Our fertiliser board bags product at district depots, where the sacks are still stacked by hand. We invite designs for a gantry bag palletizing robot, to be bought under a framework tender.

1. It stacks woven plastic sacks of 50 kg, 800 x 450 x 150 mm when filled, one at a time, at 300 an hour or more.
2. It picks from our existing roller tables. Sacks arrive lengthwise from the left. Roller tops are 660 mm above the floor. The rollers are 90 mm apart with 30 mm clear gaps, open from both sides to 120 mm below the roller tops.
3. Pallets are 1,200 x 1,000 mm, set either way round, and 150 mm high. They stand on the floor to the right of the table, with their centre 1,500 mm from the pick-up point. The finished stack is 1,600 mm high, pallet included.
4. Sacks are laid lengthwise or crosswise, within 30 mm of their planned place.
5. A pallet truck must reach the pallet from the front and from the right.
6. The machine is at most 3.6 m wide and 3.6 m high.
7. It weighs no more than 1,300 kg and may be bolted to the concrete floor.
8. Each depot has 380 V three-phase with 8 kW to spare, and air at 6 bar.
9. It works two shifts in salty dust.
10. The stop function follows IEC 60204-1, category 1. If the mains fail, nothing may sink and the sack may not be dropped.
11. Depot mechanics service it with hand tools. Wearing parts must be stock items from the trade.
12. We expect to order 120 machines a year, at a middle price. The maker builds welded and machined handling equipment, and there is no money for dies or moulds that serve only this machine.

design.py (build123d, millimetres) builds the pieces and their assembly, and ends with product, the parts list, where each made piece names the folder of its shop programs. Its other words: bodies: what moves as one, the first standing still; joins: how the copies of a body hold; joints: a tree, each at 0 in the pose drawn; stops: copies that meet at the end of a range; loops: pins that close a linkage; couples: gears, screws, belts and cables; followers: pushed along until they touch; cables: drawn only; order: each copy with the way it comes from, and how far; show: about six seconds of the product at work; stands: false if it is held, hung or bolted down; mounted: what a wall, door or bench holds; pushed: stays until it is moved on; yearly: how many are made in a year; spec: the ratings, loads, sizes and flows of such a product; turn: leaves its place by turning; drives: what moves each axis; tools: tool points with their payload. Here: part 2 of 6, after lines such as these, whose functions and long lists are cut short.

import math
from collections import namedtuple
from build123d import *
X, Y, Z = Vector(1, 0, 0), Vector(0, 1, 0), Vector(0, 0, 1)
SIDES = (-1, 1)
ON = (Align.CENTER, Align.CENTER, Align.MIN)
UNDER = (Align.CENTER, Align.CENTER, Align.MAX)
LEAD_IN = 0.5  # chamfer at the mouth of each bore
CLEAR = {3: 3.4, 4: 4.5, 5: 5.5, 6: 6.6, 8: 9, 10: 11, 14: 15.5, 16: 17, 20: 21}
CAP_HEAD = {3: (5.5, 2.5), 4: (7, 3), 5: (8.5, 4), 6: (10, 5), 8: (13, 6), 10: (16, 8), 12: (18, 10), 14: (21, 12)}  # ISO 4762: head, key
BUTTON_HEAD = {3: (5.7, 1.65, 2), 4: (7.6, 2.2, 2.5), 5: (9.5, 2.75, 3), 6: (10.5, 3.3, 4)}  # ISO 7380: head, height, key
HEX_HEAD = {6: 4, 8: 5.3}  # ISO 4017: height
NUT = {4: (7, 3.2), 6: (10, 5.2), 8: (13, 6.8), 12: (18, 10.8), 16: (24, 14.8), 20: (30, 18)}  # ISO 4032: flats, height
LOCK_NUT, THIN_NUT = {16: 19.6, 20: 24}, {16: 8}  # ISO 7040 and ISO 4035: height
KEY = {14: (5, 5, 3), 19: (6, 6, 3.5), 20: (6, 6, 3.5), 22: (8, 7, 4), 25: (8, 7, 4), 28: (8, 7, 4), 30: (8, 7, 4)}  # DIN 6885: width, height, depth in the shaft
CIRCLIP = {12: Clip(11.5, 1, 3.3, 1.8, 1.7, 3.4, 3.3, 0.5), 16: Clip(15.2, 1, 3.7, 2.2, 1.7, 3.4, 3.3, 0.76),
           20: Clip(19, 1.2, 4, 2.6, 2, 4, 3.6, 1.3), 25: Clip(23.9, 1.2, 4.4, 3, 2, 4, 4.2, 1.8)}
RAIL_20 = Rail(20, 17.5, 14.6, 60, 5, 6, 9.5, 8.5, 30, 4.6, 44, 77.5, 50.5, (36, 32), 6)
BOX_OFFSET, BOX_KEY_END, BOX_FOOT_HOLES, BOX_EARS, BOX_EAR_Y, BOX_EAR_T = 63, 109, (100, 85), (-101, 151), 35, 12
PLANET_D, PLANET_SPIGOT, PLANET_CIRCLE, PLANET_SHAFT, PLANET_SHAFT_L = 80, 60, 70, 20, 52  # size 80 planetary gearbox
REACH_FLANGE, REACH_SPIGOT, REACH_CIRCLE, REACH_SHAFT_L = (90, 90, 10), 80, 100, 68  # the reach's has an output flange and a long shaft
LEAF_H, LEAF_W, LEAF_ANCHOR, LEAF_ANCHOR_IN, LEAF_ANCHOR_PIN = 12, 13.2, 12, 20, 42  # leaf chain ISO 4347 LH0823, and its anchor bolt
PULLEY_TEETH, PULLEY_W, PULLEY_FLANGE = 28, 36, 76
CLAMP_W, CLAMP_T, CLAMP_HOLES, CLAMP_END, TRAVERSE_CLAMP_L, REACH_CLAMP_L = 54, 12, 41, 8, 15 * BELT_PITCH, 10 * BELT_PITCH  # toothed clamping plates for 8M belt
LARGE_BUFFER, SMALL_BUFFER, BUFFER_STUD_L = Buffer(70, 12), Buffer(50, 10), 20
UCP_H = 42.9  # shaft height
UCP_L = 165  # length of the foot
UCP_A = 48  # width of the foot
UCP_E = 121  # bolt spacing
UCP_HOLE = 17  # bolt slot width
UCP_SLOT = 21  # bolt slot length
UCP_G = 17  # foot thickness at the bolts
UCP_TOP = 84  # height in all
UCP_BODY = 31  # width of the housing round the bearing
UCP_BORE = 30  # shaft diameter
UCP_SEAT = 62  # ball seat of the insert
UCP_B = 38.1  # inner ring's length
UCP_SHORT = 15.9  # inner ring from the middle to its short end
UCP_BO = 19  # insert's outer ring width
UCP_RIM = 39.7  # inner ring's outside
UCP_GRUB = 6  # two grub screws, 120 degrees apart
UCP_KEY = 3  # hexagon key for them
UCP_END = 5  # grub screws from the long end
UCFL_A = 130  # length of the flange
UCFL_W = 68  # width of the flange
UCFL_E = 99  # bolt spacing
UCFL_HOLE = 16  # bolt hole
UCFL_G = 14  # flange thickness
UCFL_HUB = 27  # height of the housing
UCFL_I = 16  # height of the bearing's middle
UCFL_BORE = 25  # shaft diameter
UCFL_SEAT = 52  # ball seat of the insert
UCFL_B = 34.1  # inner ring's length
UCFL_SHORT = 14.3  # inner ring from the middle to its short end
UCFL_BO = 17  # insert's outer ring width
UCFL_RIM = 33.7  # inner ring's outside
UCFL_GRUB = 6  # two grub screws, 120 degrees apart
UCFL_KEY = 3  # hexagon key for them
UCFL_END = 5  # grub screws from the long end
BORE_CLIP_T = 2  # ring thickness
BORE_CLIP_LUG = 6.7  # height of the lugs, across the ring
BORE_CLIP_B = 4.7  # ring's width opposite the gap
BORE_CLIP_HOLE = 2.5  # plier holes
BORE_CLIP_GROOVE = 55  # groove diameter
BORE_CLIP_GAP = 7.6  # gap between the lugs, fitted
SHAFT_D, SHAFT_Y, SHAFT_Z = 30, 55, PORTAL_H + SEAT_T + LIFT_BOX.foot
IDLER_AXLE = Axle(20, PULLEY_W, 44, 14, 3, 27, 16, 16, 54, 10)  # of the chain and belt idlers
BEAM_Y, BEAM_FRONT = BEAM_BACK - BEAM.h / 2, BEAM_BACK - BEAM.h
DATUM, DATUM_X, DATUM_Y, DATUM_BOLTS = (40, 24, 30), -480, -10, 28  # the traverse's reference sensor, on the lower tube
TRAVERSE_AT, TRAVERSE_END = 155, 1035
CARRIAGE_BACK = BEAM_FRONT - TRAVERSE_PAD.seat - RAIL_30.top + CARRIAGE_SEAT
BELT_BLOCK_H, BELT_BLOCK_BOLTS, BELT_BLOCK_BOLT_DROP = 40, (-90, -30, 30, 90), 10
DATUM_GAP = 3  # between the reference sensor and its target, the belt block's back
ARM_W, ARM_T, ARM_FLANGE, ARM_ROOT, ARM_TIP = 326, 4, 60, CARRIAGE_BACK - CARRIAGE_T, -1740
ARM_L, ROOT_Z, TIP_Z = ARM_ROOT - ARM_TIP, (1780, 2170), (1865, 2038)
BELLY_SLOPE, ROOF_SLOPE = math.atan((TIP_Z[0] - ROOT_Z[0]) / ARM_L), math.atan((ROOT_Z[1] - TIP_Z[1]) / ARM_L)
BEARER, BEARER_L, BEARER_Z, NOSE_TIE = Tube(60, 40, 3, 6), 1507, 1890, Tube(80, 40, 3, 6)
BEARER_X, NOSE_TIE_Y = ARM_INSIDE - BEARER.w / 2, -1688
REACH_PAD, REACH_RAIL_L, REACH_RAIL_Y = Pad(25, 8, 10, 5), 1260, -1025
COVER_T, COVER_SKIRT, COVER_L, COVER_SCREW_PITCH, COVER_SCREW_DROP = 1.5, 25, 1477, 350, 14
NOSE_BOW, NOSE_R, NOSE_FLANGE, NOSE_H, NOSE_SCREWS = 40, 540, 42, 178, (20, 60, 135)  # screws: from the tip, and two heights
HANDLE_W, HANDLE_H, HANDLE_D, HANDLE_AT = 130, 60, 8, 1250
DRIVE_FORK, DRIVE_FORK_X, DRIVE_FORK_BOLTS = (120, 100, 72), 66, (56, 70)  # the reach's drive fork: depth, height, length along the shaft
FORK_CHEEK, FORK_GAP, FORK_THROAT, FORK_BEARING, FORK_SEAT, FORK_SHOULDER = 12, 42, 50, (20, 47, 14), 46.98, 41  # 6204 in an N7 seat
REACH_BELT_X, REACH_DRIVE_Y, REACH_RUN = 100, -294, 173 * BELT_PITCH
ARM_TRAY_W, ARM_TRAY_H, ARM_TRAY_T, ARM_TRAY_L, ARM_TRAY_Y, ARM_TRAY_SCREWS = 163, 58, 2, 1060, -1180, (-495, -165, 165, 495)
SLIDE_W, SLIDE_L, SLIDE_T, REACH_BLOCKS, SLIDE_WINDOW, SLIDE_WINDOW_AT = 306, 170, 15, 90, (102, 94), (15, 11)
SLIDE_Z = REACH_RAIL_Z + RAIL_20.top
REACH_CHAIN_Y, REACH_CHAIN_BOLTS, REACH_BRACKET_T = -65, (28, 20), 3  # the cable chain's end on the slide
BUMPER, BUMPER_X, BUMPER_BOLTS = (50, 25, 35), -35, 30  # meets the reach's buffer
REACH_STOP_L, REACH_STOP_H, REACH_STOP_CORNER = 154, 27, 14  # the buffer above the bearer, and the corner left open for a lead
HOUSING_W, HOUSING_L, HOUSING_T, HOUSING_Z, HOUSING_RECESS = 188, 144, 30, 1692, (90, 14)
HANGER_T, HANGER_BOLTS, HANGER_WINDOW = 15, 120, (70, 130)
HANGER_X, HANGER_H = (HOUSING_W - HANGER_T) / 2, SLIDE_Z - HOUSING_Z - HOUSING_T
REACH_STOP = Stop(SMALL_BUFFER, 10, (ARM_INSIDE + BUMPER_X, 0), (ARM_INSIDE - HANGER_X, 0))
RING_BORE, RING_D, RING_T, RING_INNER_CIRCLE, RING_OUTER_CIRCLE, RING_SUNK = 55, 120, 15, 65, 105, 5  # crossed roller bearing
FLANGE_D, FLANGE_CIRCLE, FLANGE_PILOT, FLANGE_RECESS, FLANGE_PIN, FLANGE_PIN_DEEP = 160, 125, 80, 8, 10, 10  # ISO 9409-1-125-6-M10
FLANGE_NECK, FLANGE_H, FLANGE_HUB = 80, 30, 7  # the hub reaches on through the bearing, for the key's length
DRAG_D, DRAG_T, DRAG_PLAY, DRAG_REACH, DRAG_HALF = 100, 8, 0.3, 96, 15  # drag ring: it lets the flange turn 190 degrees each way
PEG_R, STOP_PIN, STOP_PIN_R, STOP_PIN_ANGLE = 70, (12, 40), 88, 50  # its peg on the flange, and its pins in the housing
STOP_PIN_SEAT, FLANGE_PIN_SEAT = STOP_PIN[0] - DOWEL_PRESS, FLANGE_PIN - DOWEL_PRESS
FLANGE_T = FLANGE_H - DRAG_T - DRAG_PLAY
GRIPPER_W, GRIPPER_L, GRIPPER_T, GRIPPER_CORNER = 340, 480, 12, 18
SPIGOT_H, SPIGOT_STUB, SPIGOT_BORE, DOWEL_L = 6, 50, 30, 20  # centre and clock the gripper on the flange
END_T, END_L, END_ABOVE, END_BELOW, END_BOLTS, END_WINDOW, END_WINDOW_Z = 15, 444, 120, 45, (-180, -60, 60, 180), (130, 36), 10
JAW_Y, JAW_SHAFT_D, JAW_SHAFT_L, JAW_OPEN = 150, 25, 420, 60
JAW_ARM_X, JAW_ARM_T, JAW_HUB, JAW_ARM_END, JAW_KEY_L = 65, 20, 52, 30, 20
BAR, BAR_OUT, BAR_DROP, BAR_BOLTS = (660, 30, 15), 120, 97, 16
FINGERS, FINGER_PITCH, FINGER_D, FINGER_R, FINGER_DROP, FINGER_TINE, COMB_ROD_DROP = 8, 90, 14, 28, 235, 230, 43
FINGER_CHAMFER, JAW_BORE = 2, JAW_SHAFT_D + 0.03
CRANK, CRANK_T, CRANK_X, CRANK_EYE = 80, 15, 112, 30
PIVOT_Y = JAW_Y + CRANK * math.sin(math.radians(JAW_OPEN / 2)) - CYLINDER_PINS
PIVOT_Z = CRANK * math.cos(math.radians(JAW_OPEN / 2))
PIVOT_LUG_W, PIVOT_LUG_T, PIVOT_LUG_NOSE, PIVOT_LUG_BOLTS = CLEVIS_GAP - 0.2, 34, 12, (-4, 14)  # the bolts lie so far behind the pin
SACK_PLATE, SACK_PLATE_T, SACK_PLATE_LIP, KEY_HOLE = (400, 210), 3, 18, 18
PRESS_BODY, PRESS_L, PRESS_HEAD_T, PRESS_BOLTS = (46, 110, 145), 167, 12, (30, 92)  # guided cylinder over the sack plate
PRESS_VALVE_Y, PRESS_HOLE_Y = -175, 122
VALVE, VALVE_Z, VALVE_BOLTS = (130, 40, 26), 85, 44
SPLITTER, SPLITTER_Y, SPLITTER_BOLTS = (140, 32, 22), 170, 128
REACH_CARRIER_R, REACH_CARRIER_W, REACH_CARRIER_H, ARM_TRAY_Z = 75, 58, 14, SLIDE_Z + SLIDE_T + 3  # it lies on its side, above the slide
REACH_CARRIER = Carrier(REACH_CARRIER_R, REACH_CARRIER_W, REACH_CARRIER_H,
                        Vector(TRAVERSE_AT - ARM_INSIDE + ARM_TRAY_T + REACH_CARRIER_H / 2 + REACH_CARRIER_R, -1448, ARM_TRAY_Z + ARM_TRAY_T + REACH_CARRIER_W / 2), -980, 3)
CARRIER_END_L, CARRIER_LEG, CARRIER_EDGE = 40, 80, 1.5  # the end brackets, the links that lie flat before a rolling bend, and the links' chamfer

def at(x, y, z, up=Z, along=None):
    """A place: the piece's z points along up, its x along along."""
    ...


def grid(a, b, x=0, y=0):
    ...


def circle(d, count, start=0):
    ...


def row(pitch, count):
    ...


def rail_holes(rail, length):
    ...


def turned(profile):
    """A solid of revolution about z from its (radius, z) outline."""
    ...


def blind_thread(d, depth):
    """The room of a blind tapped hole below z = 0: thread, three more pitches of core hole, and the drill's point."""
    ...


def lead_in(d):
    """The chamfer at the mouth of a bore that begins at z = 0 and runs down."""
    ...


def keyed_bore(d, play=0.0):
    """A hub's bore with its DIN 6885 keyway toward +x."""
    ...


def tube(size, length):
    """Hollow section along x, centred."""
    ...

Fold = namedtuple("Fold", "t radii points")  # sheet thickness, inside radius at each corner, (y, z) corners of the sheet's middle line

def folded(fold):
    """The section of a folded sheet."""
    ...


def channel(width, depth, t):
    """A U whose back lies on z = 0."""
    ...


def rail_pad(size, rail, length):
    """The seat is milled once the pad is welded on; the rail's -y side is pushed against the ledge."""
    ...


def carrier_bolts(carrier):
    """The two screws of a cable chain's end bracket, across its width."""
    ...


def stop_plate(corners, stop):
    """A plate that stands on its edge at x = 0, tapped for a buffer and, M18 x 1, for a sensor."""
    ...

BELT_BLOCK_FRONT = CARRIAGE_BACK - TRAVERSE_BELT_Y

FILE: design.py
BELT_BLOCK_W = BEAM_Y + DATUM_Y - DATUM[1] / 2 - DATUM_GAP - CARRIAGE_BACK


def clamp_holes(length):
    return grid(length - 2 * CLAMP_END, CLAMP_HOLES)


def make_belt_block():
    """Each end of the belt is clamped on its top, z = 0; its -y face is screwed to the carriage, and its +y face passes the reference sensor."""
    with BuildPart() as block:
        with Locations((0, BELT_BLOCK_FRONT)):
            Box(2 * TRAVERSE_CLAMP_L, BELT_BLOCK_W, BELT_BLOCK_H, align=(Align.CENTER, Align.MIN, Align.MAX))
        with Locations(*[(middle + x, y) for middle in row(TRAVERSE_CLAMP_L, 2) for x, y in clamp_holes(TRAVERSE_CLAMP_L)]):
            add(blind_thread(5, 13), mode=Mode.SUBTRACT)
        with Locations(*[at(x, BELT_BLOCK_FRONT, -BELT_BLOCK_BOLT_DROP, -Y) for x in BELT_BLOCK_BOLTS]):
            add(blind_thread(8, 16), mode=Mode.SUBTRACT)
    return block.part


def along_belly(forward, height):
    """A point of the arm's side, from its lower root corner, along and above the sloping lower edge."""
    c, s = math.cos(BELLY_SLOPE), math.sin(BELLY_SLOPE)
    return forward * c + (height - ROOT_Z[0]) * s, (height - ROOT_Z[0]) * c - forward * s


COVER_SCREWS = row(COVER_SCREW_PITCH, 5)
COVER_MID = COVER_L / 2 + 6  # along the roof from the root
SIDE_SCREWS = [((COVER_MID + d) * math.cos(ROOF_SLOPE) - COVER_SCREW_DROP * math.sin(ROOF_SLOPE),
                ROOT_Z[1] - (COVER_MID + d) * math.sin(ROOF_SLOPE) - COVER_SCREW_DROP * math.cos(ROOF_SLOPE)) for d in COVER_SCREWS]
SIDE_SCREWS += [(ARM_L - NOSE_SCREWS[0], TIP_Z[0] + h) for h in NOSE_SCREWS[1:]]
SIDE_FOLD = Fold(ARM_T, (ARM_T,), [(ARM_T / 2, ARM_FLANGE), (ARM_T / 2, ARM_T / 2), (400, ARM_T / 2)])


def make_right_arm_side():
    """The web lies on z = 0; x runs along the lower edge, whose flange turns in."""
    corners = [along_belly(0, ROOT_Z[0] + 10), along_belly(ARM_L, TIP_Z[0] + 10), along_belly(ARM_L, TIP_Z[1]), along_belly(0, ROOT_Z[1])]
    with BuildPart() as side:
        with BuildSketch(Plane.YZ):
            add(folded(SIDE_FOLD))
        extrude(amount=ARM_L + 50)
        with BuildSketch():
            Polygon((corners[0][0], -1), (corners[1][0], -1), corners[1], corners[2], corners[3], corners[0], align=None)
        extrude(amount=ARM_FLANGE, mode=Mode.INTERSECT)
        with Locations(*[along_belly(*p) for p in SIDE_SCREWS]):
            Hole(2)
    return side.part


ARM_TRAY_SCREW_H = 45
ARM_CHAIN_BOLTS = [(REACH_CARRIER.fixed + CARRIER_END_L / 2, REACH_CARRIER.centre.Z + side) for side in carrier_bolts(REACH_CARRIER)]


def make_left_arm_side():
    tray_screws = [along_belly(ARM_ROOT - ARM_TRAY_Y + x, ARM_TRAY_Z + ARM_TRAY_SCREW_H) for x in ARM_TRAY_SCREWS]
    chain_screws = [along_belly(ARM_ROOT - y, z) for y, z in ARM_CHAIN_BOLTS]
    with BuildPart() as side:
        add(mirror(make_right_arm_side(), Plane.YZ, mode=Mode.PRIVATE))
        for points, d in ((tray_screws, CLEAR[3]), (chain_screws, 3)):
            with Locations(*[(-x, y) for x, y in points]):
                Hole(d / 2)
    return side.part


def make_rail_bearer():
    return tube(BEARER, BEARER_L)


def make_nose_tie():
    return tube(NOSE_TIE, 2 * BEARER_X - BEARER.w)


def make_reach_rail_pad():
    return rail_pad(REACH_PAD, RAIL_20, REACH_RAIL_L)


def make_reach_stop():
    """x runs in from the arm's left side, y up from the buffer; it stands on the rail bearer."""
    foot, top = -REACH_STOP_H, SMALL_BUFFER.d / 2
    return stop_plate([(0, foot + REACH_STOP_CORNER), (REACH_STOP_CORNER, foot), (REACH_STOP_L, foot), (REACH_STOP_L, top), (0, top)], REACH_STOP)


ARM_TRAY_FOLD = Fold(ARM_TRAY_T, (ARM_TRAY_T,), [(ARM_TRAY_T / 2, ARM_TRAY_H), (ARM_TRAY_T / 2, ARM_TRAY_T / 2), (ARM_TRAY_W, ARM_TRAY_T / 2)])


def make_reach_tray():
    """An angle: x runs toward the nose, and the wall at y = 0 is screwed to the arm's left side."""
    with BuildPart() as tray:
        with BuildSketch(Plane.YZ):
            add(folded(ARM_TRAY_FOLD))
        extrude(amount=ARM_TRAY_L / 2, both=True)
        with Locations(*[at(x, 0, ARM_TRAY_SCREW_H, -Y) for x in ARM_TRAY_SCREWS]):
            Hole(1.5, ARM_TRAY_T)
        with Locations(*[at(ARM_TRAY_Y - y, 0, z - ARM_TRAY_Z, -Y) for y, z in ARM_CHAIN_BOLTS]):
            Hole(CLEAR[3] / 2, ARM_TRAY_T)
    return tray.part


COVER_FOLD = channel(ARM_W + 2 * COVER_T, COVER_SKIRT, COVER_T)
COVER_LIFT = 1.5  # the cover's inside radius clears the sides' edges


def make_arm_cover():
    """Upside down: the roof lies on z = 0, x runs toward the nose."""
    with BuildPart() as cover:
        with BuildSketch(Plane.YZ):
            add(folded(COVER_FOLD))
        extrude(amount=COVER_L / 2, both=True)
        with Locations(*[at(x, 0, COVER_T + COVER_LIFT + COVER_SCREW_DROP, Y) for x in COVER_SCREWS]):
            Hole(2.5)
        with Locations(*[(HANDLE_AT - COVER_MID, s * HANDLE_W / 2) for s in SIDES]):
            Hole(CLEAR[4] / 2)
    return cover.part


NOSE_HALF = (ARM_W + COVER_T) / 2
NOSE_FOLD = Fold(COVER_T, (COVER_T, NOSE_R, COVER_T), [(-NOSE_HALF, NOSE_FLANGE), (-NOSE_HALF, 0), (0, -NOSE_BOW), (NOSE_HALF, 0), (NOSE_HALF, NOSE_FLANGE)])
NOSE_Y = ARM_TIP - 4


def make_arm_nose():
    """x runs up, z back toward the root."""
    with BuildPart() as nose:
        with BuildSketch(Plane.YZ):
            add(folded(NOSE_FOLD))
        extrude(amount=NOSE_H)
        with Locations(*[at(h, 0, ARM_TIP - NOSE_Y + NOSE_SCREWS[0], Y) for h in NOSE_SCREWS[1:]]):
            Hole(2.5)
    return nose.part


def make_nose_roof():
    """Closes the bowed nose from above, in front of the cover."""
    with BuildPart() as roof:
        with BuildSketch():
            inside = folded(NOSE_FOLD).edges().filter_by(GeomType.CIRCLE).sort_by(SortBy.RADIUS)[-2]
            a, b = sorted((inside @ 0, inside @ 1), key=lambda p: p.X)
            edge, slope = ARM_W / 2 - 3, NOSE_BOW / NOSE_HALF
            with BuildLine():
                ThreePointArc(a, inside @ 0.5, b)
                Polyline(b, (edge, b.Y + (edge - b.X) * slope), (edge, NOSE_FLANGE), (-edge, NOSE_FLANGE), (-edge, b.Y + (edge - b.X) * slope), a)
            make_face()
        extrude(amount=COVER_T)
    return roof.part


FORK_ROOT, FORK_OUTER = ARM_ROOT - REACH_DRIVE_Y, FORK_CHEEK + FORK_GAP


def make_drive_fork():
    """About the reach gearbox's axis: the gearbox is on z = 0, the pulley between the cheeks, the shaft's end in a bearing. Its +x face is screwed to the carriage."""
    with BuildPart() as fork:
        with BuildSketch():
            with Locations((FORK_ROOT, 0)):
                Rectangle(*DRIVE_FORK[:2], align=(Align.MAX, Align.CENTER))
        extrude(amount=DRIVE_FORK[2])
        with BuildSketch(Plane.XZ) as gap:
            with Locations((FORK_THROAT, FORK_CHEEK)):
                RectangleRounded(2 * DRIVE_FORK[0], FORK_GAP, 10, align=(Align.MAX, Align.MIN))
        extrude(gap.sketch, amount=DRIVE_FORK[1], both=True, mode=Mode.SUBTRACT)
        with Locations(at(0, 0, 0, -Z)):  # spigot and seat are bored in one set-up
            Hole(REACH_SPIGOT / 2, FORK_CHEEK)
            Hole(FORK_SEAT / 2, FORK_OUTER + FORK_BEARING[2])
            Hole(FORK_SHOULDER / 2)
            add(lead_in(REACH_SPIGOT), mode=Mode.SUBTRACT)
        with Locations(at(0, 0, FORK_OUTER, -Z)):
            add(lead_in(FORK_SEAT), mode=Mode.SUBTRACT)
        with Locations(*[(x, y, DRIVE_FORK[2]) for x, y in circle(REACH_CIRCLE, 4, 45)]):  # the gearbox's screws pass through the outer cheek
            CounterBoreHole(CLEAR[6] / 2, 5.5, DRIVE_FORK[2] - FORK_OUTER)
        with Locations(*[at(FORK_ROOT, y, z, X) for z, y in grid(*DRIVE_FORK_BOLTS, DRIVE_FORK[2] / 2)]):
            add(blind_thread(8, 16), mode=Mode.SUBTRACT)
    return fork.part


# ======================================================================== Slide and turning unit
SLIDE_BLOCK_BOLTS = [p for x, y in grid(2 * BEARER_X, REACH_BLOCKS) for p in grid(*RAIL_20.holes[::-1], x, y)]
SLIDE_SINK = 6
HANGER_HOLES = grid(2 * HANGER_X, HANGER_BOLTS)
SLIDE_CLAMP_BOLTS = [(REACH_BELT_X + y, middle + x) for middle in row(REACH_CLAMP_L, 2) for x, y in clamp_holes(REACH_CLAMP_L)]
SLIDE_BUMPER_BOLTS = grid(BUMPER_BOLTS, SLIDE_L - BUMPER[1], BUMPER_X)
SLIDE_CHAIN_BOLTS = [(REACH_CHAIN_BOLTS[0], REACH_CHAIN_Y + y) for y in row(REACH_CHAIN_BOLTS[1], 2)]


def make_slide_plate():
    with BuildPart() as plate:
        with BuildSketch():
            RectangleRounded(SLIDE_W, SLIDE_L, 8)
            with Locations(SLIDE_WINDOW_AT):  # cable way; the turn motor lifts out through it
                RectangleRounded(*SLIDE_WINDOW, 12, mode=Mode.SUBTRACT)
        extrude(amount=SLIDE_T)
        with Locations(*[(x, y, SLIDE_T) for x, y in SLIDE_BLOCK_BOLTS]):
            CounterBoreHole(CLEAR[5] / 2, 5, SLIDE_SINK)
        with Locations(*[(x, y, SLIDE_T) for x, y in HANGER_HOLES + SLIDE_BUMPER_BOLTS]):
            CounterBoreHole(CLEAR[8] / 2, 7.5, 8.5)
        with Locations(*SLIDE_CLAMP_BOLTS, *SLIDE_CHAIN_BOLTS):
            Hole(2.5)
    return plate.part


def make_slide_bumper():
    with BuildPart() as block:
        Box(*BUMPER, align=UNDER)
        with GridLocations(BUMPER_BOLTS, 1, 2, 1):
            add(blind_thread(8, 22), mode=Mode.SUBTRACT)
    return block.part


def make_slide_hanger():
    with BuildPart() as hanger:
        with BuildSketch():
            Rectangle(HANGER_H, HOUSING_L)
            RectangleRounded(*HANGER_WINDOW[::-1], 20, mode=Mode.SUBTRACT)
        extrude(amount=HANGER_T)
        with Locations(*[at(x, y, HANGER_T / 2, X * math.copysign(1, x)) for x, y in grid(HANGER_H, HANGER_BOLTS)]):
            add(blind_thread(8, 22), mode=Mode.SUBTRACT)
    return hanger.part


STOP_PINS = [(s * STOP_PIN_R * math.sin(math.radians(STOP_PIN_ANGLE)), STOP_PIN_R * math.cos(math.radians(STOP_PIN_ANGLE))) for s in SIDES]


def make_bearing_housing():
    """Upside down: the crossed roller bearing's register is on top."""
    with BuildPart() as housing:
        Box(HOUSING_W, HOUSING_L, HOUSING_T, align=UNDER)
        fillet(housing.edges().filter_by(Axis.Z), 4)
        Hole(RING_D / 2, RING_SUNK)
        Hole(HOUSING_RECESS[0] / 2, HOUSING_RECESS[1])
        Hole(PLANET_SPIGOT / 2)
        add(lead_in(RING_D), mode=Mode.SUBTRACT)
        with Locations(at(0, 0, -HOUSING_T, -Z)):
            add(lead_in(PLANET_SPIGOT), mode=Mode.SUBTRACT)
        with Locations(*circle(PLANET_CIRCLE, 4, 45)):
            Hole(CLEAR[6] / 2)
        with Locations(*HANGER_HOLES):
            Hole(CLEAR[8] / 2)
        with Locations(*[(x, y, -RING_SUNK) for x, y in circle(RING_OUTER_CIRCLE, 8, 22.5)]):
            add(blind_thread(5, 13), mode=Mode.SUBTRACT)
        with Locations(*[(x, -y) for x, y in STOP_PINS]):
            Hole(STOP_PIN_SEAT / 2)  # H7
            add(lead_in(STOP_PIN_SEAT), mode=Mode.SUBTRACT)
    return housing.part


FLANGE_TOP, FLANGE_SINK = FLANGE_H + RING_T + FLANGE_HUB, 6
FLANGE_PIN_AT = circle(FLANGE_CIRCLE, 1, 90)[0]


def make_tool_flange():
    """The mounting face is z = 0; the tool's spigot enters its H7 recess."""
    with BuildPart() as flange:
        add(turned([(0, FLANGE_RECESS), (FLANGE_PILOT / 2, FLANGE_RECESS), (FLANGE_PILOT / 2, LEAD_IN), (FLANGE_PILOT / 2 + LEAD_IN, 0),
                    (FLANGE_D / 2 - 1, 0), (FLANGE_D / 2, 1), (FLANGE_D / 2, FLANGE_T - 1), (FLANGE_D / 2 - 1, FLANGE_T), (FLANGE_NECK / 2, FLANGE_T),
                    (FLANGE_NECK / 2, FLANGE_H), (RING_BORE / 2, FLANGE_H), (RING_BORE / 2, FLANGE_TOP - 1), (RING_BORE / 2 - 1, FLANGE_TOP), (0, FLANGE_TOP)]))
        with BuildSketch():
            add(keyed_bore(PLANET_SHAFT))
        extrude(amount=FLANGE_TOP, mode=Mode.SUBTRACT)
        with Locations((0, 0, FLANGE_TOP)):
            add(lead_in(PLANET_SHAFT), mode=Mode.SUBTRACT)
        with Locations(*[at(x, y, FLANGE_RECESS, -Z) for x, y in circle(RING_INNER_CIRCLE, 8, 22.5)]):
            CounterBoreHole(CLEAR[5] / 2, 5, FLANGE_SINK)
        with Locations(*circle(FLANGE_CIRCLE, 6)):
            Hole(5)  # six M10
        with Locations((0, -PEG_R)):
            Hole(4)  # M8 for the drag ring's peg
        reamed, drill = FLANGE_PIN_DEEP, FLANGE_PIN / 2 - 0.15
        with Locations(FLANGE_PIN_AT):  # H7, and the drill's run-out
            add(turned([(0, 0), (FLANGE_PIN / 2, 0), (FLANGE_PIN / 2, reamed), (drill, reamed), (drill, reamed + 1), (0, reamed + 1 + 0.6 * drill)]), mode=Mode.SUBTRACT)
    return flange.part


DRAG_SWING = STOP_PIN_ANGLE - DRAG_HALF - math.degrees(math.asin(STOP_PIN[0] / 2 / STOP_PIN_R))


def make_drag_ring():
    """It lies loose round the flange's neck. The peg takes its fan along until that meets a pin."""
    rim = [(Y * DRAG_REACH).rotate(Axis.Z, s * DRAG_HALF) for s in SIDES]
    with BuildPart() as ring:
        with BuildSketch():
            with BuildLine():
                ThreePointArc(rim[0], Y * DRAG_REACH, rim[1])
                Polyline(rim[1], (0, 0), rim[0])
            make_face()
            Circle(DRAG_D / 2)
            Circle(FLANGE_NECK / 2 + DRAG_PLAY, mode=Mode.SUBTRACT)
        extrude(amount=DRAG_T)
    return ring.part


REACH_BRACKET_X = REACH_CARRIER.centre.X - TRAVERSE_AT + REACH_CARRIER.r + (REACH_CARRIER.h + REACH_BRACKET_T) / 2
REACH_BRACKET_H = REACH_CARRIER.centre.Z - SLIDE_Z - SLIDE_T
REACH_BRACKET_FOLD = Fold(REACH_BRACKET_T, (REACH_BRACKET_T,), [(REACH_BRACKET_X, REACH_BRACKET_H + REACH_CARRIER.w / 2), (REACH_BRACKET_X, REACH_BRACKET_T / 2),
                                                                (REACH_CHAIN_BOLTS[0] + 10, REACH_BRACKET_T / 2)])


def make_reach_chain_bracket():
    """An angle; y runs across the arm from its middle."""
    with BuildPart() as bracket:
        with BuildSketch(Plane.YZ):
            add(folded(REACH_BRACKET_FOLD))
        extrude(amount=CARRIER_END_L / 2, both=True)
        with Locations(*[(x, REACH_CHAIN_BOLTS[0]) for x in row(REACH_CHAIN_BOLTS[1], 2)]):
            Hole(CLEAR[5] / 2)
        with Locations(*[at(0, REACH_BRACKET_X, REACH_BRACKET_H + side, Y) for side in carrier_bolts(REACH_CARRIER)]):
            Hole(1.5)
    return bracket.part


# ======================================================================== Gripper
END_X = (GRIPPER_W - END_T) / 2
GRIPPER_END_BOLTS = [(s * END_X, y) for s in SIDES for y in END_BOLTS]
GRIPPER_LUG_BOLTS = [(s * CRANK_X, s * (PIVOT_Y - behind)) for s in SIDES for behind in PIVOT_LUG_BOLTS]
SPLITTER_HOLES = [(s * SPLITTER_BOLTS / 2, SPLITTER_Y) for s in SIDES]
PRESS_VALVE_HOLES = [(s * VALVE_BOLTS / 2, PRESS_VALVE_Y) for s in SIDES]
GRIPPER_CABLE_HOLES = [(s * 128, s * -60) for s in SIDES]
PRESS_SINK = 6.5


def make_gripper_plate():
    with BuildPart() as plate:
        with BuildSketch() as outline:
            Rectangle(GRIPPER_W, GRIPPER_L)
            chamfer(outline.vertices(), GRIPPER_CORNER)
            with Locations(*GRIPPER_CABLE_HOLES):
                Circle(10, mode=Mode.SUBTRACT)
            with GridLocations(1, 2 * PRESS_HOLE_Y, 1, 2):  # the press cylinder's hoses and lead
                Circle(20, mode=Mode.SUBTRACT)
        extrude(amount=GRIPPER_T)
        for centre, d in (((0, 0), SPIGOT_STUB), (FLANGE_PIN_AT, FLANGE_PIN_SEAT)):
            with Locations((*centre, GRIPPER_T)):
                Hole(d / 2)  # H7
                add(lead_in(d), mode=Mode.SUBTRACT)
        with Locations(*circle(FLANGE_CIRCLE, 6)):
            Hole(CLEAR[10] / 2)
        with Locations(*[(x, y, GRIPPER_T) for x, y in grid(*PRESS_BOLTS)]):
            CounterBoreHole(CLEAR[6] / 2, 5.25, PRESS_SINK)
        with Locations(*GRIPPER_END_BOLTS):
            Hole(CLEAR[8] / 2)
        with Locations(*GRIPPER_LUG_BOLTS):
            Hole(CLEAR[6] / 2)
        with Locations(*SPLITTER_HOLES, *PRESS_VALVE_HOLES):
            Hole(2)
    return plate.part


SPIGOT_D, SPIGOT_STUB_D, SPIGOT_STUB_L = FLANGE_PILOT - 0.04, SPIGOT_STUB + 0.06, GRIPPER_T - 1


def make_gripper_spigot():
    """Its stub, below z = 0, is pressed into the gripper plate; its head slips into the flange."""
    bore, stub, head = SPIGOT_BORE / 2, SPIGOT_STUB_D / 2, SPIGOT_D / 2
    return turned([(bore, -SPIGOT_STUB_L), (stub - 1, -SPIGOT_STUB_L), (stub, 1 - SPIGOT_STUB_L), (stub, 0), (head, 0), (head, SPIGOT_H - 1), (head - 1, SPIGOT_H), (bore, SPIGOT_H)])


END_UNIT_BOLTS = [(s * JAW_Y + t * UCFL_E / 2, 0) for s in SIDES for t in SIDES]
END_VALVE_BOLTS = [(s * VALVE_BOLTS / 2, VALVE_Z) for s in SIDES]


def make_gripper_end():
    with BuildPart() as plate:
        with BuildSketch() as outline:
            with Locations((0, -END_BELOW)):
                Rectangle(END_L, END_ABOVE + END_BELOW, align=(Align.CENTER, Align.MIN))
            fillet(outline.vertices().group_by(Axis.Y)[0], 35)
            with Locations((0, END_WINDOW_Z)):  # hose way
                RectangleRounded(*END_WINDOW, 12, mode=Mode.SUBTRACT)
            with GridLocations(2 * JAW_Y, 1, 2, 1):
                Circle(JAW_SHAFT_D / 2 + 7.5, mode=Mode.SUBTRACT)
        extrude(amount=END_T)
        with Locations(*END_UNIT_BOLTS):
            Hole(6)
        with Locations(*END_VALVE_BOLTS):
            Hole(2)
        with Locations(*[at(x, END_ABOVE, END_T / 2, Y) for x in END_BOLTS]):
            add(blind_thread(8, 21), mode=Mode.SUBTRACT)
    return plate.part


JAW_KEYS = (-JAW_ARM_X, JAW_ARM_X, CRANK_X)
JAW_CLIP_X, JAW_GROOVE = GRIPPER_W / 2 + UCFL_I - UCFL_SHORT + UCFL_B, CIRCLIP[JAW_SHAFT_D].t + 0.1


def make_jaw_shaft():
    width, _, sunk = KEY[JAW_SHAFT_D]
    with BuildPart() as shaft:
        Cylinder(JAW_SHAFT_D / 2, JAW_SHAFT_L, rotation=(0, 90, 0))
        chamfer(shaft.edges().filter_by(GeomType.CIRCLE), 1)
        with BuildSketch(Plane.XY.offset(JAW_SHAFT_D / 2)):
            with Locations(*[(x, 0) for x in JAW_KEYS]):
                SlotOverall(JAW_KEY_L, width)
        extrude(amount=-sunk, mode=Mode.SUBTRACT)
        with BuildSketch(*[Plane.YZ.offset(s * (JAW_CLIP_X + JAW_GROOVE / 2)) for s in SIDES]):
            Circle(JAW_SHAFT_D)
            Circle(CIRCLIP[JAW_SHAFT_D].groove / 2, mode=Mode.SUBTRACT)
        extrude(amount=JAW_GROOVE / 2, both=True, mode=Mode.SUBTRACT)
    return shaft.part


def keyed_hub(t):
    """The room in a lever's hub: keyed bore, and an M6 set screw over the key."""
    with BuildPart() as room:
        with BuildSketch():
            add(keyed_bore(JAW_SHAFT_D, (JAW_BORE - JAW_SHAFT_D) / 2))
        extrude(amount=t)
        with Locations((0, 0, t)):
            add(lead_in(JAW_BORE))
        with Locations(at(JAW_SHAFT_D / 2, 0, t / 2, X)):
            Cylinder(3, JAW_HUB / 2, align=ON)
    return room.part


def make_jaw_arm():
    """x points up, y inward."""
    foot = [(-BAR_DROP, -BAR_OUT + s * (BAR[1] / 2 + 1)) for s in SIDES]
    with BuildPart() as arm:
        with BuildSketch() as outline:
            with BuildLine():
                start, end = Vector(JAW_HUB / 2, 0).rotate(Axis.Z, -50), Vector(JAW_HUB / 2, 0).rotate(Axis.Z, 140)
                ThreePointArc(start, Vector(JAW_HUB / 2, 0).rotate(Axis.Z, 45), end)
                Polyline(end, (foot[1][0] + 6, foot[1][1] + 8), (foot[1][0], foot[1][1] + 8), foot[0], (foot[0][0] + JAW_ARM_END, foot[0][1]), start)
            make_face()
        extrude(amount=JAW_ARM_T)
        add(keyed_hub(JAW_ARM_T), mode=Mode.SUBTRACT)
        with Locations(*[at(-BAR_DROP, -BAR_OUT + s * BAR_BOLTS / 2, JAW_ARM_T / 2, -X) for s in SIDES]):
            add(blind_thread(6, 17), mode=Mode.SUBTRACT)
    return arm.part


CRANK_PIN = (PIVOT_Z, -CRANK * math.sin(math.radians(JAW_OPEN / 2)))


def make_jaw_crank():
    """x points up, y inward."""
    way = Vector(*CRANK_PIN).normalized()
    lean = math.degrees(math.acos((JAW_HUB - CRANK_EYE) / 2 / CRANK))
    hub, eye = ([Vector(*centre) + (way * (d / 2)).rotate(Axis.Z, s * lean) for s in SIDES] for centre, d in (((0, 0), JAW_HUB), (CRANK_PIN, CRANK_EYE)))
    with BuildPart() as crank:
        with BuildSketch():
            with BuildLine():
                ThreePointArc(hub[1], way * (-JAW_HUB / 2), hub[0])
                Line(hub[0], eye[0])
                ThreePointArc(eye[0], way * (CRANK + CRANK_EYE / 2), eye[1])
                Line(eye[1], hub[1])
            make_face()
        extrude(amount=CRANK_T)
        with BuildSketch():
            add(keyed_bore(JAW_SHAFT_D, (JAW_BORE - JAW_SHAFT_D) / 2))
        extrude(amount=CRANK_T, mode=Mode.SUBTRACT)
        with Locations(at(-JAW_HUB / 2, 0, CRANK_T / 2, -X)):
            Hole(3, JAW_HUB / 2)  # M6 set screw, opposite the key
        with Locations(CRANK_PIN):
            Hole(9)  # H7 for the wrapped bush
        for centre, d in (((0, 0), JAW_BORE), (CRANK_PIN, 18)):
            with Locations((*centre, CRANK_T)):
                add(lead_in(d), mode=Mode.SUBTRACT)
    return crank.part


PIVOT_DROP = END_ABOVE - PIVOT_Z


def make_pivot_lug():
    """About the cylinder's rear pin, with the cylinder toward -y; its +x face is screwed under the gripper plate."""
    with BuildPart() as lug:
        with BuildSketch() as outline:
            with Locations((PIVOT_DROP, -PIVOT_LUG_NOSE)):
                Rectangle(PIVOT_DROP + PIVOT_LUG_NOSE + 1, PIVOT_LUG_T, align=(Align.MAX, Align.MIN))
            fillet(outline.vertices().group_by(Axis.X)[0], 12)
        extrude(amount=PIVOT_LUG_W)
        Hole(7)  # H7 for the wrapped bush
        with Locations((0, 0, PIVOT_LUG_W)):
            add(lead_in(14), mode=Mode.SUBTRACT)
        with Locations(*[at(PIVOT_DROP, behind, PIVOT_LUG_W / 2, X) for behind in PIVOT_LUG_BOLTS]):
            add(blind_thread(6, 16), mode=Mode.SUBTRACT)
    return lug.part


BAR_HOLES = [(s * JAW_ARM_X, t * BAR_BOLTS / 2) for s in SIDES for t in SIDES]


def make_finger_bar():
    with BuildPart() as bar:
        Box(*BAR, align=UNDER)
        with GridLocations(FINGER_PITCH, 1, FINGERS, 1):
            Hole(FINGER_D / 2 + 0.1)
        with Locations(*BAR_HOLES):
            Hole(CLEAR[6] / 2)
    return bar.part


FINGER_LEG = FINGER_DROP - COMB_ROD_DROP - FINGER_D / 2


def make_finger():
    """From its top down -z, then along +x under the sack."""
    with BuildPart() as finger:
        with BuildLine(Plane.XZ) as path:
            FilletPolyline((0, 0), (0, -FINGER_LEG), (FINGER_TINE, -FINGER_LEG), radius=FINGER_R)
        with BuildSketch():
            Circle(FINGER_D / 2)
        sweep(path=path.line)
        chamfer(finger.faces().filter_by(GeomType.PLANE).edges(), FINGER_CHAMFER)
    return finger.part


def make_comb_rod():
    with BuildPart() as rod:
        Cylinder(FINGER_D / 2, BAR[0], rotation=(0, 90, 0))
    return rod.part


SACK_PLATE_FOLD = channel(SACK_PLATE[0], SACK_PLATE_LIP, SACK_PLATE_T)


def make_sack_plate():
    """Presses the sack onto the fingers; x runs across the sack."""
    with BuildPart() as plate:
        with BuildSketch(Plane.YZ):
            add(folded(SACK_PLATE_FOLD))
        extrude(amount=SACK_PLATE[1] / 2, both=True)
        with GridLocations(*PRESS_BOLTS[::-1], 2, 2):
            Hole(CLEAR[6] / 2)
        with Locations(*circle(FLANGE_CIRCLE, 6, 90)):  # the flange's screws and their key pass here
            Hole(KEY_HOLE / 2)
    return plate.part


# ======================================================================== Bought: fasteners
def hexagon(flats):
    with BuildSketch() as outline:
        RegularPolygon(flats / 2, 6, major_radius=False)
    return outline.sketch


def make_cap_screw(d, length):
    head, key = CAP_HEAD[d]
    with BuildPart() as screw:
        Cylinder(head / 2, d, align=ON)
        Cylinder(d / 2, length, align=UNDER)
        with BuildSketch(Plane.XY.offset(d)):
            add(hexagon(key))
        extrude(amount=-d / 2, mode=Mode.SUBTRACT)
    return screw.part


def make_button_screw(d, length):
    head, height, key = BUTTON_HEAD[d]
    with BuildPart() as screw:
        add(turned([(0, -length), (d / 2, -length), (d / 2, 0), (head / 2, 0), (head / 2, 0.15 * height), (0.42 * head, 0.65 * height), (0.26 * head, height), (0, height)]))
        with BuildSketch(Plane.XY.offset(height)):
            add(hexagon(key))
        extrude(amount=-0.6 * height, mode=Mode.SUBTRACT)
    return screw.part


def make_hex_screw(d, length):
    with BuildPart() as screw:
        with BuildSketch():
            add(hexagon(NUT[d][0]))
        extrude(amount=HEX_HEAD[d])
        Cylinder(d / 2, length, align=UNDER)
    return screw.part


def make_set_screw(d, length):
    with BuildPart() as screw:
        add(turned([(0, -length), (0.4 * d, -length), (d / 2, 0.1 * d - length), (d / 2, 0), (0, 0)]))
        with BuildSketch():
            add(hexagon(d / 2))
        extrude(amount=-0.6 * d, mode=Mode.SUBTRACT)
    return screw.part


def make_nut(d, height=None):
    with BuildPart() as nut:
        with BuildSketch():
            add(hexagon(NUT[d][0]))
            Circle(d / 2, mode=Mode.SUBTRACT)
        extrude(amount=height or NUT[d][1])
    return nut.part


def make_lock_nut(d):
    flats, height = NUT[d]
    with BuildPart() as nut:
        add(make_nut(d))
        with Locations((0, 0, height)):  # the collar round the nylon ring
            add(make_ring(d, 0.94 * flats, LOCK_NUT[d] - height))
    return nut.part


def make_ring(bore, outside, height):
    with BuildPart() as ring:
        Cylinder(outside / 2, height, align=ON)
        Hole(bore / 2)
    return ring.part


def make_key(length):
    with BuildPart() as key:
        with BuildSketch():
            SlotOverall(length, KEY[SHAFT_D][0])
        extrude(amount=KEY[SHAFT_D][1])
    return key.part


def make_dowel(d, length):
    return turned([(0, 0), (d / 2 - 1, 0), (d / 2, 1), (d / 2, length - 1), (d / 2 - 1, length), (0, length)])


def make_clevis_pin(d, grip):
    groove, t = CIRCLIP[d][:2]
    return turned([(0, -grip - 4), (d / 2 - 0.8, -grip - 4), (d / 2, -grip - 3.2), (d / 2, -grip - t - 0.2), (groove / 2, -grip - t - 0.2), (groove / 2, -grip - 0.1),
                   (d / 2, -grip - 0.1), (d / 2, 0), (d / 2 + 3, 0), (d / 2 + 3, 3), (0, 3)])

def make_shaft_circlip(d):
    clip = CIRCLIP[d]
    inner, across = clip.groove / 2, (clip.gap + clip.wide) / 2
    with BuildPart() as ring:
        with BuildSketch() as flat:
            with Locations((0, 0.2 * clip.back)):
                Circle(inner + 0.8 * clip.back)  # off centre: the ring thins towards its lugs
            with Locations((-across, -0.6 * inner), (across, -0.6 * inner)):
                Rectangle(clip.wide, inner + clip.lug, align=(Align.CENTER, Align.MAX))
            Circle(inner + clip.lug, mode=Mode.INTERSECT)
            Circle(inner, mode=Mode.SUBTRACT)
            Rectangle(clip.gap, inner + 2 * clip.lug, align=(Align.CENTER, Align.MAX), mode=Mode.SUBTRACT)
            fillet(flat.vertices(), 0.15 * clip.back)
            down = math.sqrt((inner + clip.lug - clip.hole) ** 2 - across**2)
            with Locations((-across, -down), (across, -down)):
                Circle(clip.hole / 2, mode=Mode.SUBTRACT)  # for the pliers
        extrude(amount=clip.t)
    return ring.part


def make_ucp_housing():
    hub = UCP_TOP - UCP_H
    with BuildPart() as housing:
        with BuildSketch():
            RectangleRounded(UCP_L, UCP_A, 0.3 * UCP_A)
        extrude(amount=UCP_G)
        fillet(housing.edges().group_by(Axis.Z)[-1], 2)
        with BuildSketch(Plane.XZ):
            with Locations((0, UCP_H)):
                Circle(hub)
            Polygon((-1.12 * hub, 0.5 * UCP_G), (1.12 * hub, 0.5 * UCP_G), (hub, UCP_H), (-hub, UCP_H), align=None)
        extrude(amount=UCP_BODY / 2, both=True)
        split(bisect_by=Plane.XY)  # nothing hangs below the foot
        with Locations(Pos(0, 0, UCP_H) * Rot(0, 40, 0)):  # the grease nipple
            Cylinder(3.5, hub + 3, align=(Align.CENTER, Align.CENTER, Align.MIN))
            Cylinder(2.2, hub + 7, align=(Align.CENTER, Align.CENTER, Align.MIN))
        with Locations((0, 0, UCP_H)):
            Sphere(UCP_SEAT / 2 + 0.2, mode=Mode.SUBTRACT)  # the insert swivels in this seat
        with Locations((0, UCP_BODY / 2, UCP_H)):
            Box(UCP_BO + 0.6, UCP_BODY, UCP_SEAT + 0.4, mode=Mode.SUBTRACT)  # the insert goes in here, turned on edge
        Box(1.7 * hub, UCP_A - 14, 0.6 * UCP_G, mode=Mode.SUBTRACT)  # hollow below
        with BuildSketch():
            with Locations((-UCP_E / 2, 0), (UCP_E / 2, 0)):
                SlotOverall(UCP_SLOT, UCP_HOLE)
        extrude(amount=UCP_G, mode=Mode.SUBTRACT)
    return housing.part


def make_ucp_outer_ring():
    with BuildPart() as ring:
        Sphere(UCP_SEAT / 2)
        Cylinder(UCP_SEAT, UCP_BO, mode=Mode.INTERSECT)
        Cylinder(UCP_RIM / 2 + 0.05, UCP_BO, mode=Mode.SUBTRACT)
        with Locations((0, 0, -UCP_BO / 2), (0, 0, UCP_BO / 2)):
            Cylinder(0.2 * UCP_RIM + 0.3 * UCP_SEAT, 2.4, mode=Mode.SUBTRACT)  # the seals lie a little deep
    return Location((0, 0, UCP_H), (90, 0, 0)) * ring.part


def make_ucp_inner_ring():
    with BuildPart() as ring:
        Cylinder(UCP_RIM / 2, UCP_B, align=(Align.CENTER, Align.CENTER, Align.MIN))
        chamfer(ring.edges().filter_by(GeomType.CIRCLE), 0.6)
        Cylinder(UCP_BORE / 2, 3 * UCP_B, mode=Mode.SUBTRACT)
        for turn in (80, -160):
            side = Pos(0, 0, UCP_B - UCP_END) * Rot(0, 0, turn) * Pos(UCP_RIM / 2, 0, 0) * Rot(0, 90, 0)
            with Locations(side):
                Cylinder(UCP_GRUB / 2, 1.6, mode=Mode.SUBTRACT)  # a grub screw, just under the surface
            with BuildSketch(Plane(side)):
                RegularPolygon(UCP_KEY / math.sqrt(3), 6)
            extrude(amount=-3, mode=Mode.SUBTRACT)
    return Location((0, UCP_SHORT, UCP_H), (90, 0, 0)) * ring.part


def make_ucfl_housing():
    with BuildPart() as housing:
        with BuildSketch():
            Circle(UCFL_W / 2)
            with Locations((-UCFL_E / 2, 0), (UCFL_E / 2, 0)):
                Circle((UCFL_A - UCFL_E) / 2)
            make_hull()
        extrude(amount=UCFL_G)
        fillet(housing.edges().group_by(Axis.Z)[-1], 1.5)
        with Locations((0, 0, UCFL_G)):
            Cone(UCFL_W / 2 - 2, 0.46 * UCFL_W, UCFL_HUB - UCFL_G, align=(Align.CENTER, Align.CENTER, Align.MIN))
        with Locations(Pos(0, 0, (UCFL_G + UCFL_HUB) / 2 + 1) * Rot(0, 0, -50) * Rot(0, 90, 0)):  # the grease nipple
            Cylinder(3.5, UCFL_W / 2 + 4, align=(Align.CENTER, Align.CENTER, Align.MIN))
            Cylinder(2.2, UCFL_W / 2 + 8, align=(Align.CENTER, Align.CENTER, Align.MIN))
        with Locations((0, 0, UCFL_I)):
            Sphere(UCFL_SEAT / 2 + 0.05, mode=Mode.SUBTRACT)  # the insert swivels in this seat
        with Locations((0, 0, UCFL_I / 2)):
            Box(UCFL_SEAT + 0.1, UCFL_BO + 0.6, UCFL_I, mode=Mode.SUBTRACT)  # the insert goes in here, turned on edge
        Cylinder(0.43 * UCFL_W, 0.7 * UCFL_G, mode=Mode.SUBTRACT)  # the back is hollow
        with Locations((-UCFL_E / 2, 0), (UCFL_E / 2, 0)):
            Cylinder(UCFL_HOLE / 2, 3 * UCFL_G, mode=Mode.SUBTRACT)
    return housing.part


def make_ucfl_outer_ring():
    with BuildPart() as ring:
        Sphere(UCFL_SEAT / 2)
        Cylinder(UCFL_SEAT, UCFL_BO, mode=Mode.INTERSECT)
        Cylinder(UCFL_RIM / 2 + 0.05, UCFL_BO, mode=Mode.SUBTRACT)
        with Locations((0, 0, -UCFL_BO / 2), (0, 0, UCFL_BO / 2)):
            Cylinder(0.2 * UCFL_RIM + 0.3 * UCFL_SEAT, 2.4, mode=Mode.SUBTRACT)  # the seals lie a little deep
    return Pos(0, 0, UCFL_I) * ring.part


UCFL_GRUBS = [Pos(0, 0, UCFL_B - UCFL_END) * Rot(0, 0, turn) * Pos(UCFL_RIM / 2, 0, 0) * Rot(0, 90, 0) for turn in (-100, 20)]


def make_ucfl_inner_ring(tapped=False):
    """tapped: its grub screws are pieces of their own."""
    with BuildPart() as ring:
        Cylinder(UCFL_RIM / 2, UCFL_B, align=(Align.CENTER, Align.CENTER, Align.MIN))
        chamfer(ring.edges().filter_by(GeomType.CIRCLE), 0.6)
        Cylinder(UCFL_BORE / 2, 3 * UCFL_B, mode=Mode.SUBTRACT)
        for side in UCFL_GRUBS:
            with Locations(side):
                Cylinder(UCFL_GRUB / 2, UCFL_BORE / 2 if tapped else 1.6, mode=Mode.SUBTRACT)  # a grub screw, just under the surface
            if not tapped:
                with BuildSketch(Plane(side)):
                    RegularPolygon(UCFL_KEY / math.sqrt(3), 6)
                extrude(amount=-3, mode=Mode.SUBTRACT)
    return Pos(0, 0, UCFL_I - UCFL_SHORT) * ring.part


def make_leaf_anchor():
    """Its thread reaches down from z = 0; the leaf chain's last pin lies along x."""
    with BuildPart() as bolt:
        with Locations((0, 0, -LEAF_ANCHOR_IN)):
            Cylinder(LEAF_ANCHOR / 2, LEAF_ANCHOR_IN + LEAF_ANCHOR_PIN - 20, align=ON)
        with Locations((0, 0, LEAF_ANCHOR_PIN + 8)):
            Box(LEAF_W + 5, LEAF_H + 4, 28, align=UNDER)
        chamfer(bolt.edges().filter_by(Axis.X).group_by(Axis.Z)[-1], 4)
        with Locations(at(0, 0, LEAF_ANCHOR_PIN, X)):
            Cylinder(2.5, LEAF_W + 9)
    return bolt.part


def make_bore_clip_ring():
    outer = BORE_CLIP_GROOVE / 2  # it presses on the groove's floor
    reach, across = outer - BORE_CLIP_LUG + BORE_CLIP_HOLE, BORE_CLIP_GAP / 2 + BORE_CLIP_HOLE  # a plier hole from the middle of the ring, and of the gap
    turn = math.asin(across / reach)
    with BuildPart() as ring:
        with BuildSketch() as flat:
            Circle(outer + BORE_CLIP_B)
            with Locations((0, -0.2 * BORE_CLIP_B)):
                Circle(outer - 0.8 * BORE_CLIP_B, mode=Mode.SUBTRACT)  # off centre: the ring thins towards its lugs
            with Locations(Location((0, 0, 0), (0, 0, math.degrees(turn)))):
                with Locations((-BORE_CLIP_GAP / 4, -outer)):
                    Rectangle(2 * BORE_CLIP_HOLE + BORE_CLIP_GAP / 2, 2 * BORE_CLIP_LUG)
            mirror(about=Plane.YZ)
            Circle(outer, mode=Mode.INTERSECT)
            Rectangle(BORE_CLIP_GAP, 2 * outer, align=(Align.CENTER, Align.MAX), mode=Mode.SUBTRACT)
            fillet(flat.vertices(), 0.2 * BORE_CLIP_B)
            with Locations(*[(side * across, -reach * math.cos(turn)) for side in (-1, 1)]):
                Circle(BORE_CLIP_HOLE / 2, mode=Mode.SUBTRACT)  # for the pliers
        extrude(amount=BORE_CLIP_T)
    return ring.part


# ======================================================================== Bought: guides and bearings
def rail_section(rail, play=0.0):
    w, n, h = rail.w / 2 + play, rail.waist / 2 + play, rail.h
    half = [(w, -play), (w, h * 0.45), (n, h * 0.58), (n, h * 0.68), (w, h * 0.8), (w, h * 0.95 + play), (w - h * 0.05, h + play)]
    with BuildSketch() as section:
        Polygon(*half, *[(-y, z) for y, z in half[::-1]], align=None)
    return section.sketch


def make_rail(rail, length):
    with BuildPart() as part:
        with BuildSketch(Plane.YZ):
            add(rail_section(rail))
        extrude(amount=length / 2, both=True)
        with Locations(*[(x, 0, rail.h) for x in rail_holes(rail, length)]):
            CounterBoreHole(rail.hole / 2, rail.head / 2, rail.sink)
    return part.part


def make_rail_block(rail):
    with BuildPart() as block:
        with Locations((0, 0, rail.gap)):
            Box(rail.steel_l, rail.block_w, rail.top - rail.gap, align=ON)
            Box(rail.block_l, rail.block_w - 2, rail.top - rail.gap - 2, align=ON)  # end caps and wipers
        with BuildSketch(Plane.YZ):
            add(rail_section(rail, 0.05))
        extrude(amount=rail.block_l, both=True, mode=Mode.SUBTRACT)
        with Locations(*[(x, y, rail.top) for x, y in grid(*rail.holes)]):
            Hole(rail.screw / 2, rail.deep)
    return block.part


def ridged(bore, outside, z0, z1, middle, play=0.0, ridge=2):
    """A bearing's inner ring with a ridge for its row of balls; with play, the room for it."""
    r, low, high = outside / 2 + play, middle - 3 - play, middle + 3 + play
    return turned([(bore / 2, z0), (r, z0), (r, low), (r + ridge, low), (r + ridge, high), (r, high), (r, z1), (bore / 2, z1)])


def race(bearing):
    """Outside diameter of a ball bearing's inner ring."""
    return round(0.68 * bearing[0] + 0.32 * bearing[1], 1)


def make_inner_ring(bearing):
    return ridged(bearing[0], race(bearing), 0, bearing[2], bearing[2] / 2, ridge=1)


def make_outer_ring(bearing):
    with BuildPart() as ring:
        Cylinder(bearing[1] / 2, bearing[2], align=ON)
        add(ridged(0, race(bearing), -1, bearing[2] + 1, bearing[2] / 2, 0.05, ridge=1), mode=Mode.SUBTRACT)
    return ring.part


def make_turn_inner_ring():
    with BuildPart() as ring:
        add(ridged(RING_BORE, 82, 0, RING_T, RING_T / 2))
        with Locations(*circle(RING_INNER_CIRCLE, 8, 22.5)):
            Hole(2.5)
    return ring.part


def make_turn_outer_ring():
    with BuildPart() as ring:
        Cylinder(RING_D / 2, RING_T, align=ON)
        add(ridged(0, 82, -1, RING_T + 1, RING_T / 2, 0.05), mode=Mode.SUBTRACT)
        with Locations(*[at(x, y, 0, -Z) for x, y in circle(RING_OUTER_CIRCLE, 8, 22.5)]):
            CounterBoreHole(2.75, 4.75, 5.4)
    return ring.part


def make_idler_ring():
    return ridged(IDLER_AXLE.d, 27, -PULLEY_W / 2, PULLEY_W / 2, 0)


# ======================================================================== Bought: motors and gearboxes
def keyed_shaft(d, z0, z1, under=0.0):
    """A shaft end with its key fitted, toward +x; both are so much under size."""
    width, height, sunk = KEY[d]
    with BuildPart() as shaft:
        with Locations((0, 0, z0)):
            Cylinder((d - under) / 2, z1 - z0, align=ON)
        with Locations((0, 0, z1 - 3)):
            Box(d / 2 - sunk + height, width - under, min(z1 - z0 - 8, 36), align=(Align.MIN, Align.CENTER, Align.MAX))
    return shaft.part


def servo_sockets(servo):
    """Heights of the power and the encoder socket."""
    return -0.28 * servo.length, servo.cap - servo.length + 0.7 * servo.socket


def servo_core(servo, play=0.0):
    r, z0, z1 = 0.25 * servo.frame + 10 * play, servo.cap - servo.length + 10, -servo.flange - 10
    journal = servo.shaft / 2 + 2 + play
    return turned([(0, z0 - 20 - play), (journal, z0 - 20 - play), (journal, z0 - play), (r, z0 - play), (r, z1 + play), (journal, z1 + play), (journal, 3), (0, 3)])


def make_servo_stator(servo):
    """The flange's face is z = 0; the encoder sits under the round cap; the sockets point to +x."""
    with BuildPart() as stator:
        with BuildSketch() as outline:
            Rectangle(servo.frame, servo.frame)
            chamfer(outline.vertices(), servo.frame / 16)
        extrude(amount=servo.cap - servo.length)
        with Locations(*[(x, y, -servo.flange) for x, y in circle(servo.circle + 8, 4, 45)]):  # room for the screws
            Cylinder(CAP_HEAD[servo.screw][0] / 2 + 5.5, servo.length, align=UNDER, mode=Mode.SUBTRACT)
        Cylinder(0.36 * servo.frame, servo.length, align=UNDER)
        fillet(stator.edges().group_by(Axis.Z)[0], 5)
        Cylinder(servo.spigot / 2, 3, align=ON)
        with Locations(*[at(servo.frame / 2, 0, z, X) for z in servo_sockets(servo)]):
            Cylinder(servo.socket / 2, servo.socket / 2, align=ON)
        with Locations(*circle(servo.circle, 4, 45)):
            Hole(CLEAR[servo.screw] / 2)
        add(servo_core(servo, 0.05), mode=Mode.SUBTRACT)
    return stator.part


def make_servo_rotor(servo):
    with BuildPart() as rotor:
        add(servo_core(servo))
        add(keyed_shaft(servo.shaft, 3, servo.shaft_l))
    return rotor.part


PLUG_TAIL = (1.7, 1.5)  # where the lead leaves an elbow plug, in socket diameters along x and z


def make_plug(socket):
    with BuildPart() as plug:
        Cylinder(0.62 * socket, 0.7 * socket, align=ON)  # coupling nut
        Cylinder(0.52 * socket, 2 * socket, align=ON)
        fillet(plug.edges().group_by(Axis.Z)[-1], 0.3 * socket)
        with Locations(at(0, 0, PLUG_TAIL[1] * socket, X)):
            Cylinder(0.4 * socket, PLUG_TAIL[0] * socket, align=ON)
        Cylinder(socket / 2, socket / 2 + 1, align=ON, mode=Mode.SUBTRACT)
    return plug.part


def gearbox_input(servo, profile):
    """A gearbox's input shaft, in the motor's coordinates, bored for the motor's shaft and key."""
    with BuildPart() as shaft:
        add(turned(profile))
        with BuildSketch():
            add(keyed_bore(servo.shaft))
        extrude(amount=servo.shaft_l + 1, mode=Mode.SUBTRACT)
    return shaft.part


def box_wheel(box, play=0.0):
    """With play, the room for it in the housing."""
    half, rim = box.w / 2 + 3, 47 + 40 * play
    with BuildPart() as wheel:
        add(turned([(0, -half), (22.5 + play, -half), (22.5 + play, -15 - play), (rim, -15 - play), (rim, 15 + play), (22.5 + play, 15 + play), (22.5 + play, half), (0, half)]))
        if not play:
            Torus(BOX_OFFSET, 20.3, mode=Mode.SUBTRACT)  # the throat
    return wheel.part


def box_input(play=0.0):
    return [(0, 5 - 40 * play), (17.5 + play, 5 - 40 * play), (17.5 + play, 20 - play), (20 + play, 20 - play), (20 + play, 155 + play), (0, 155 + play)]
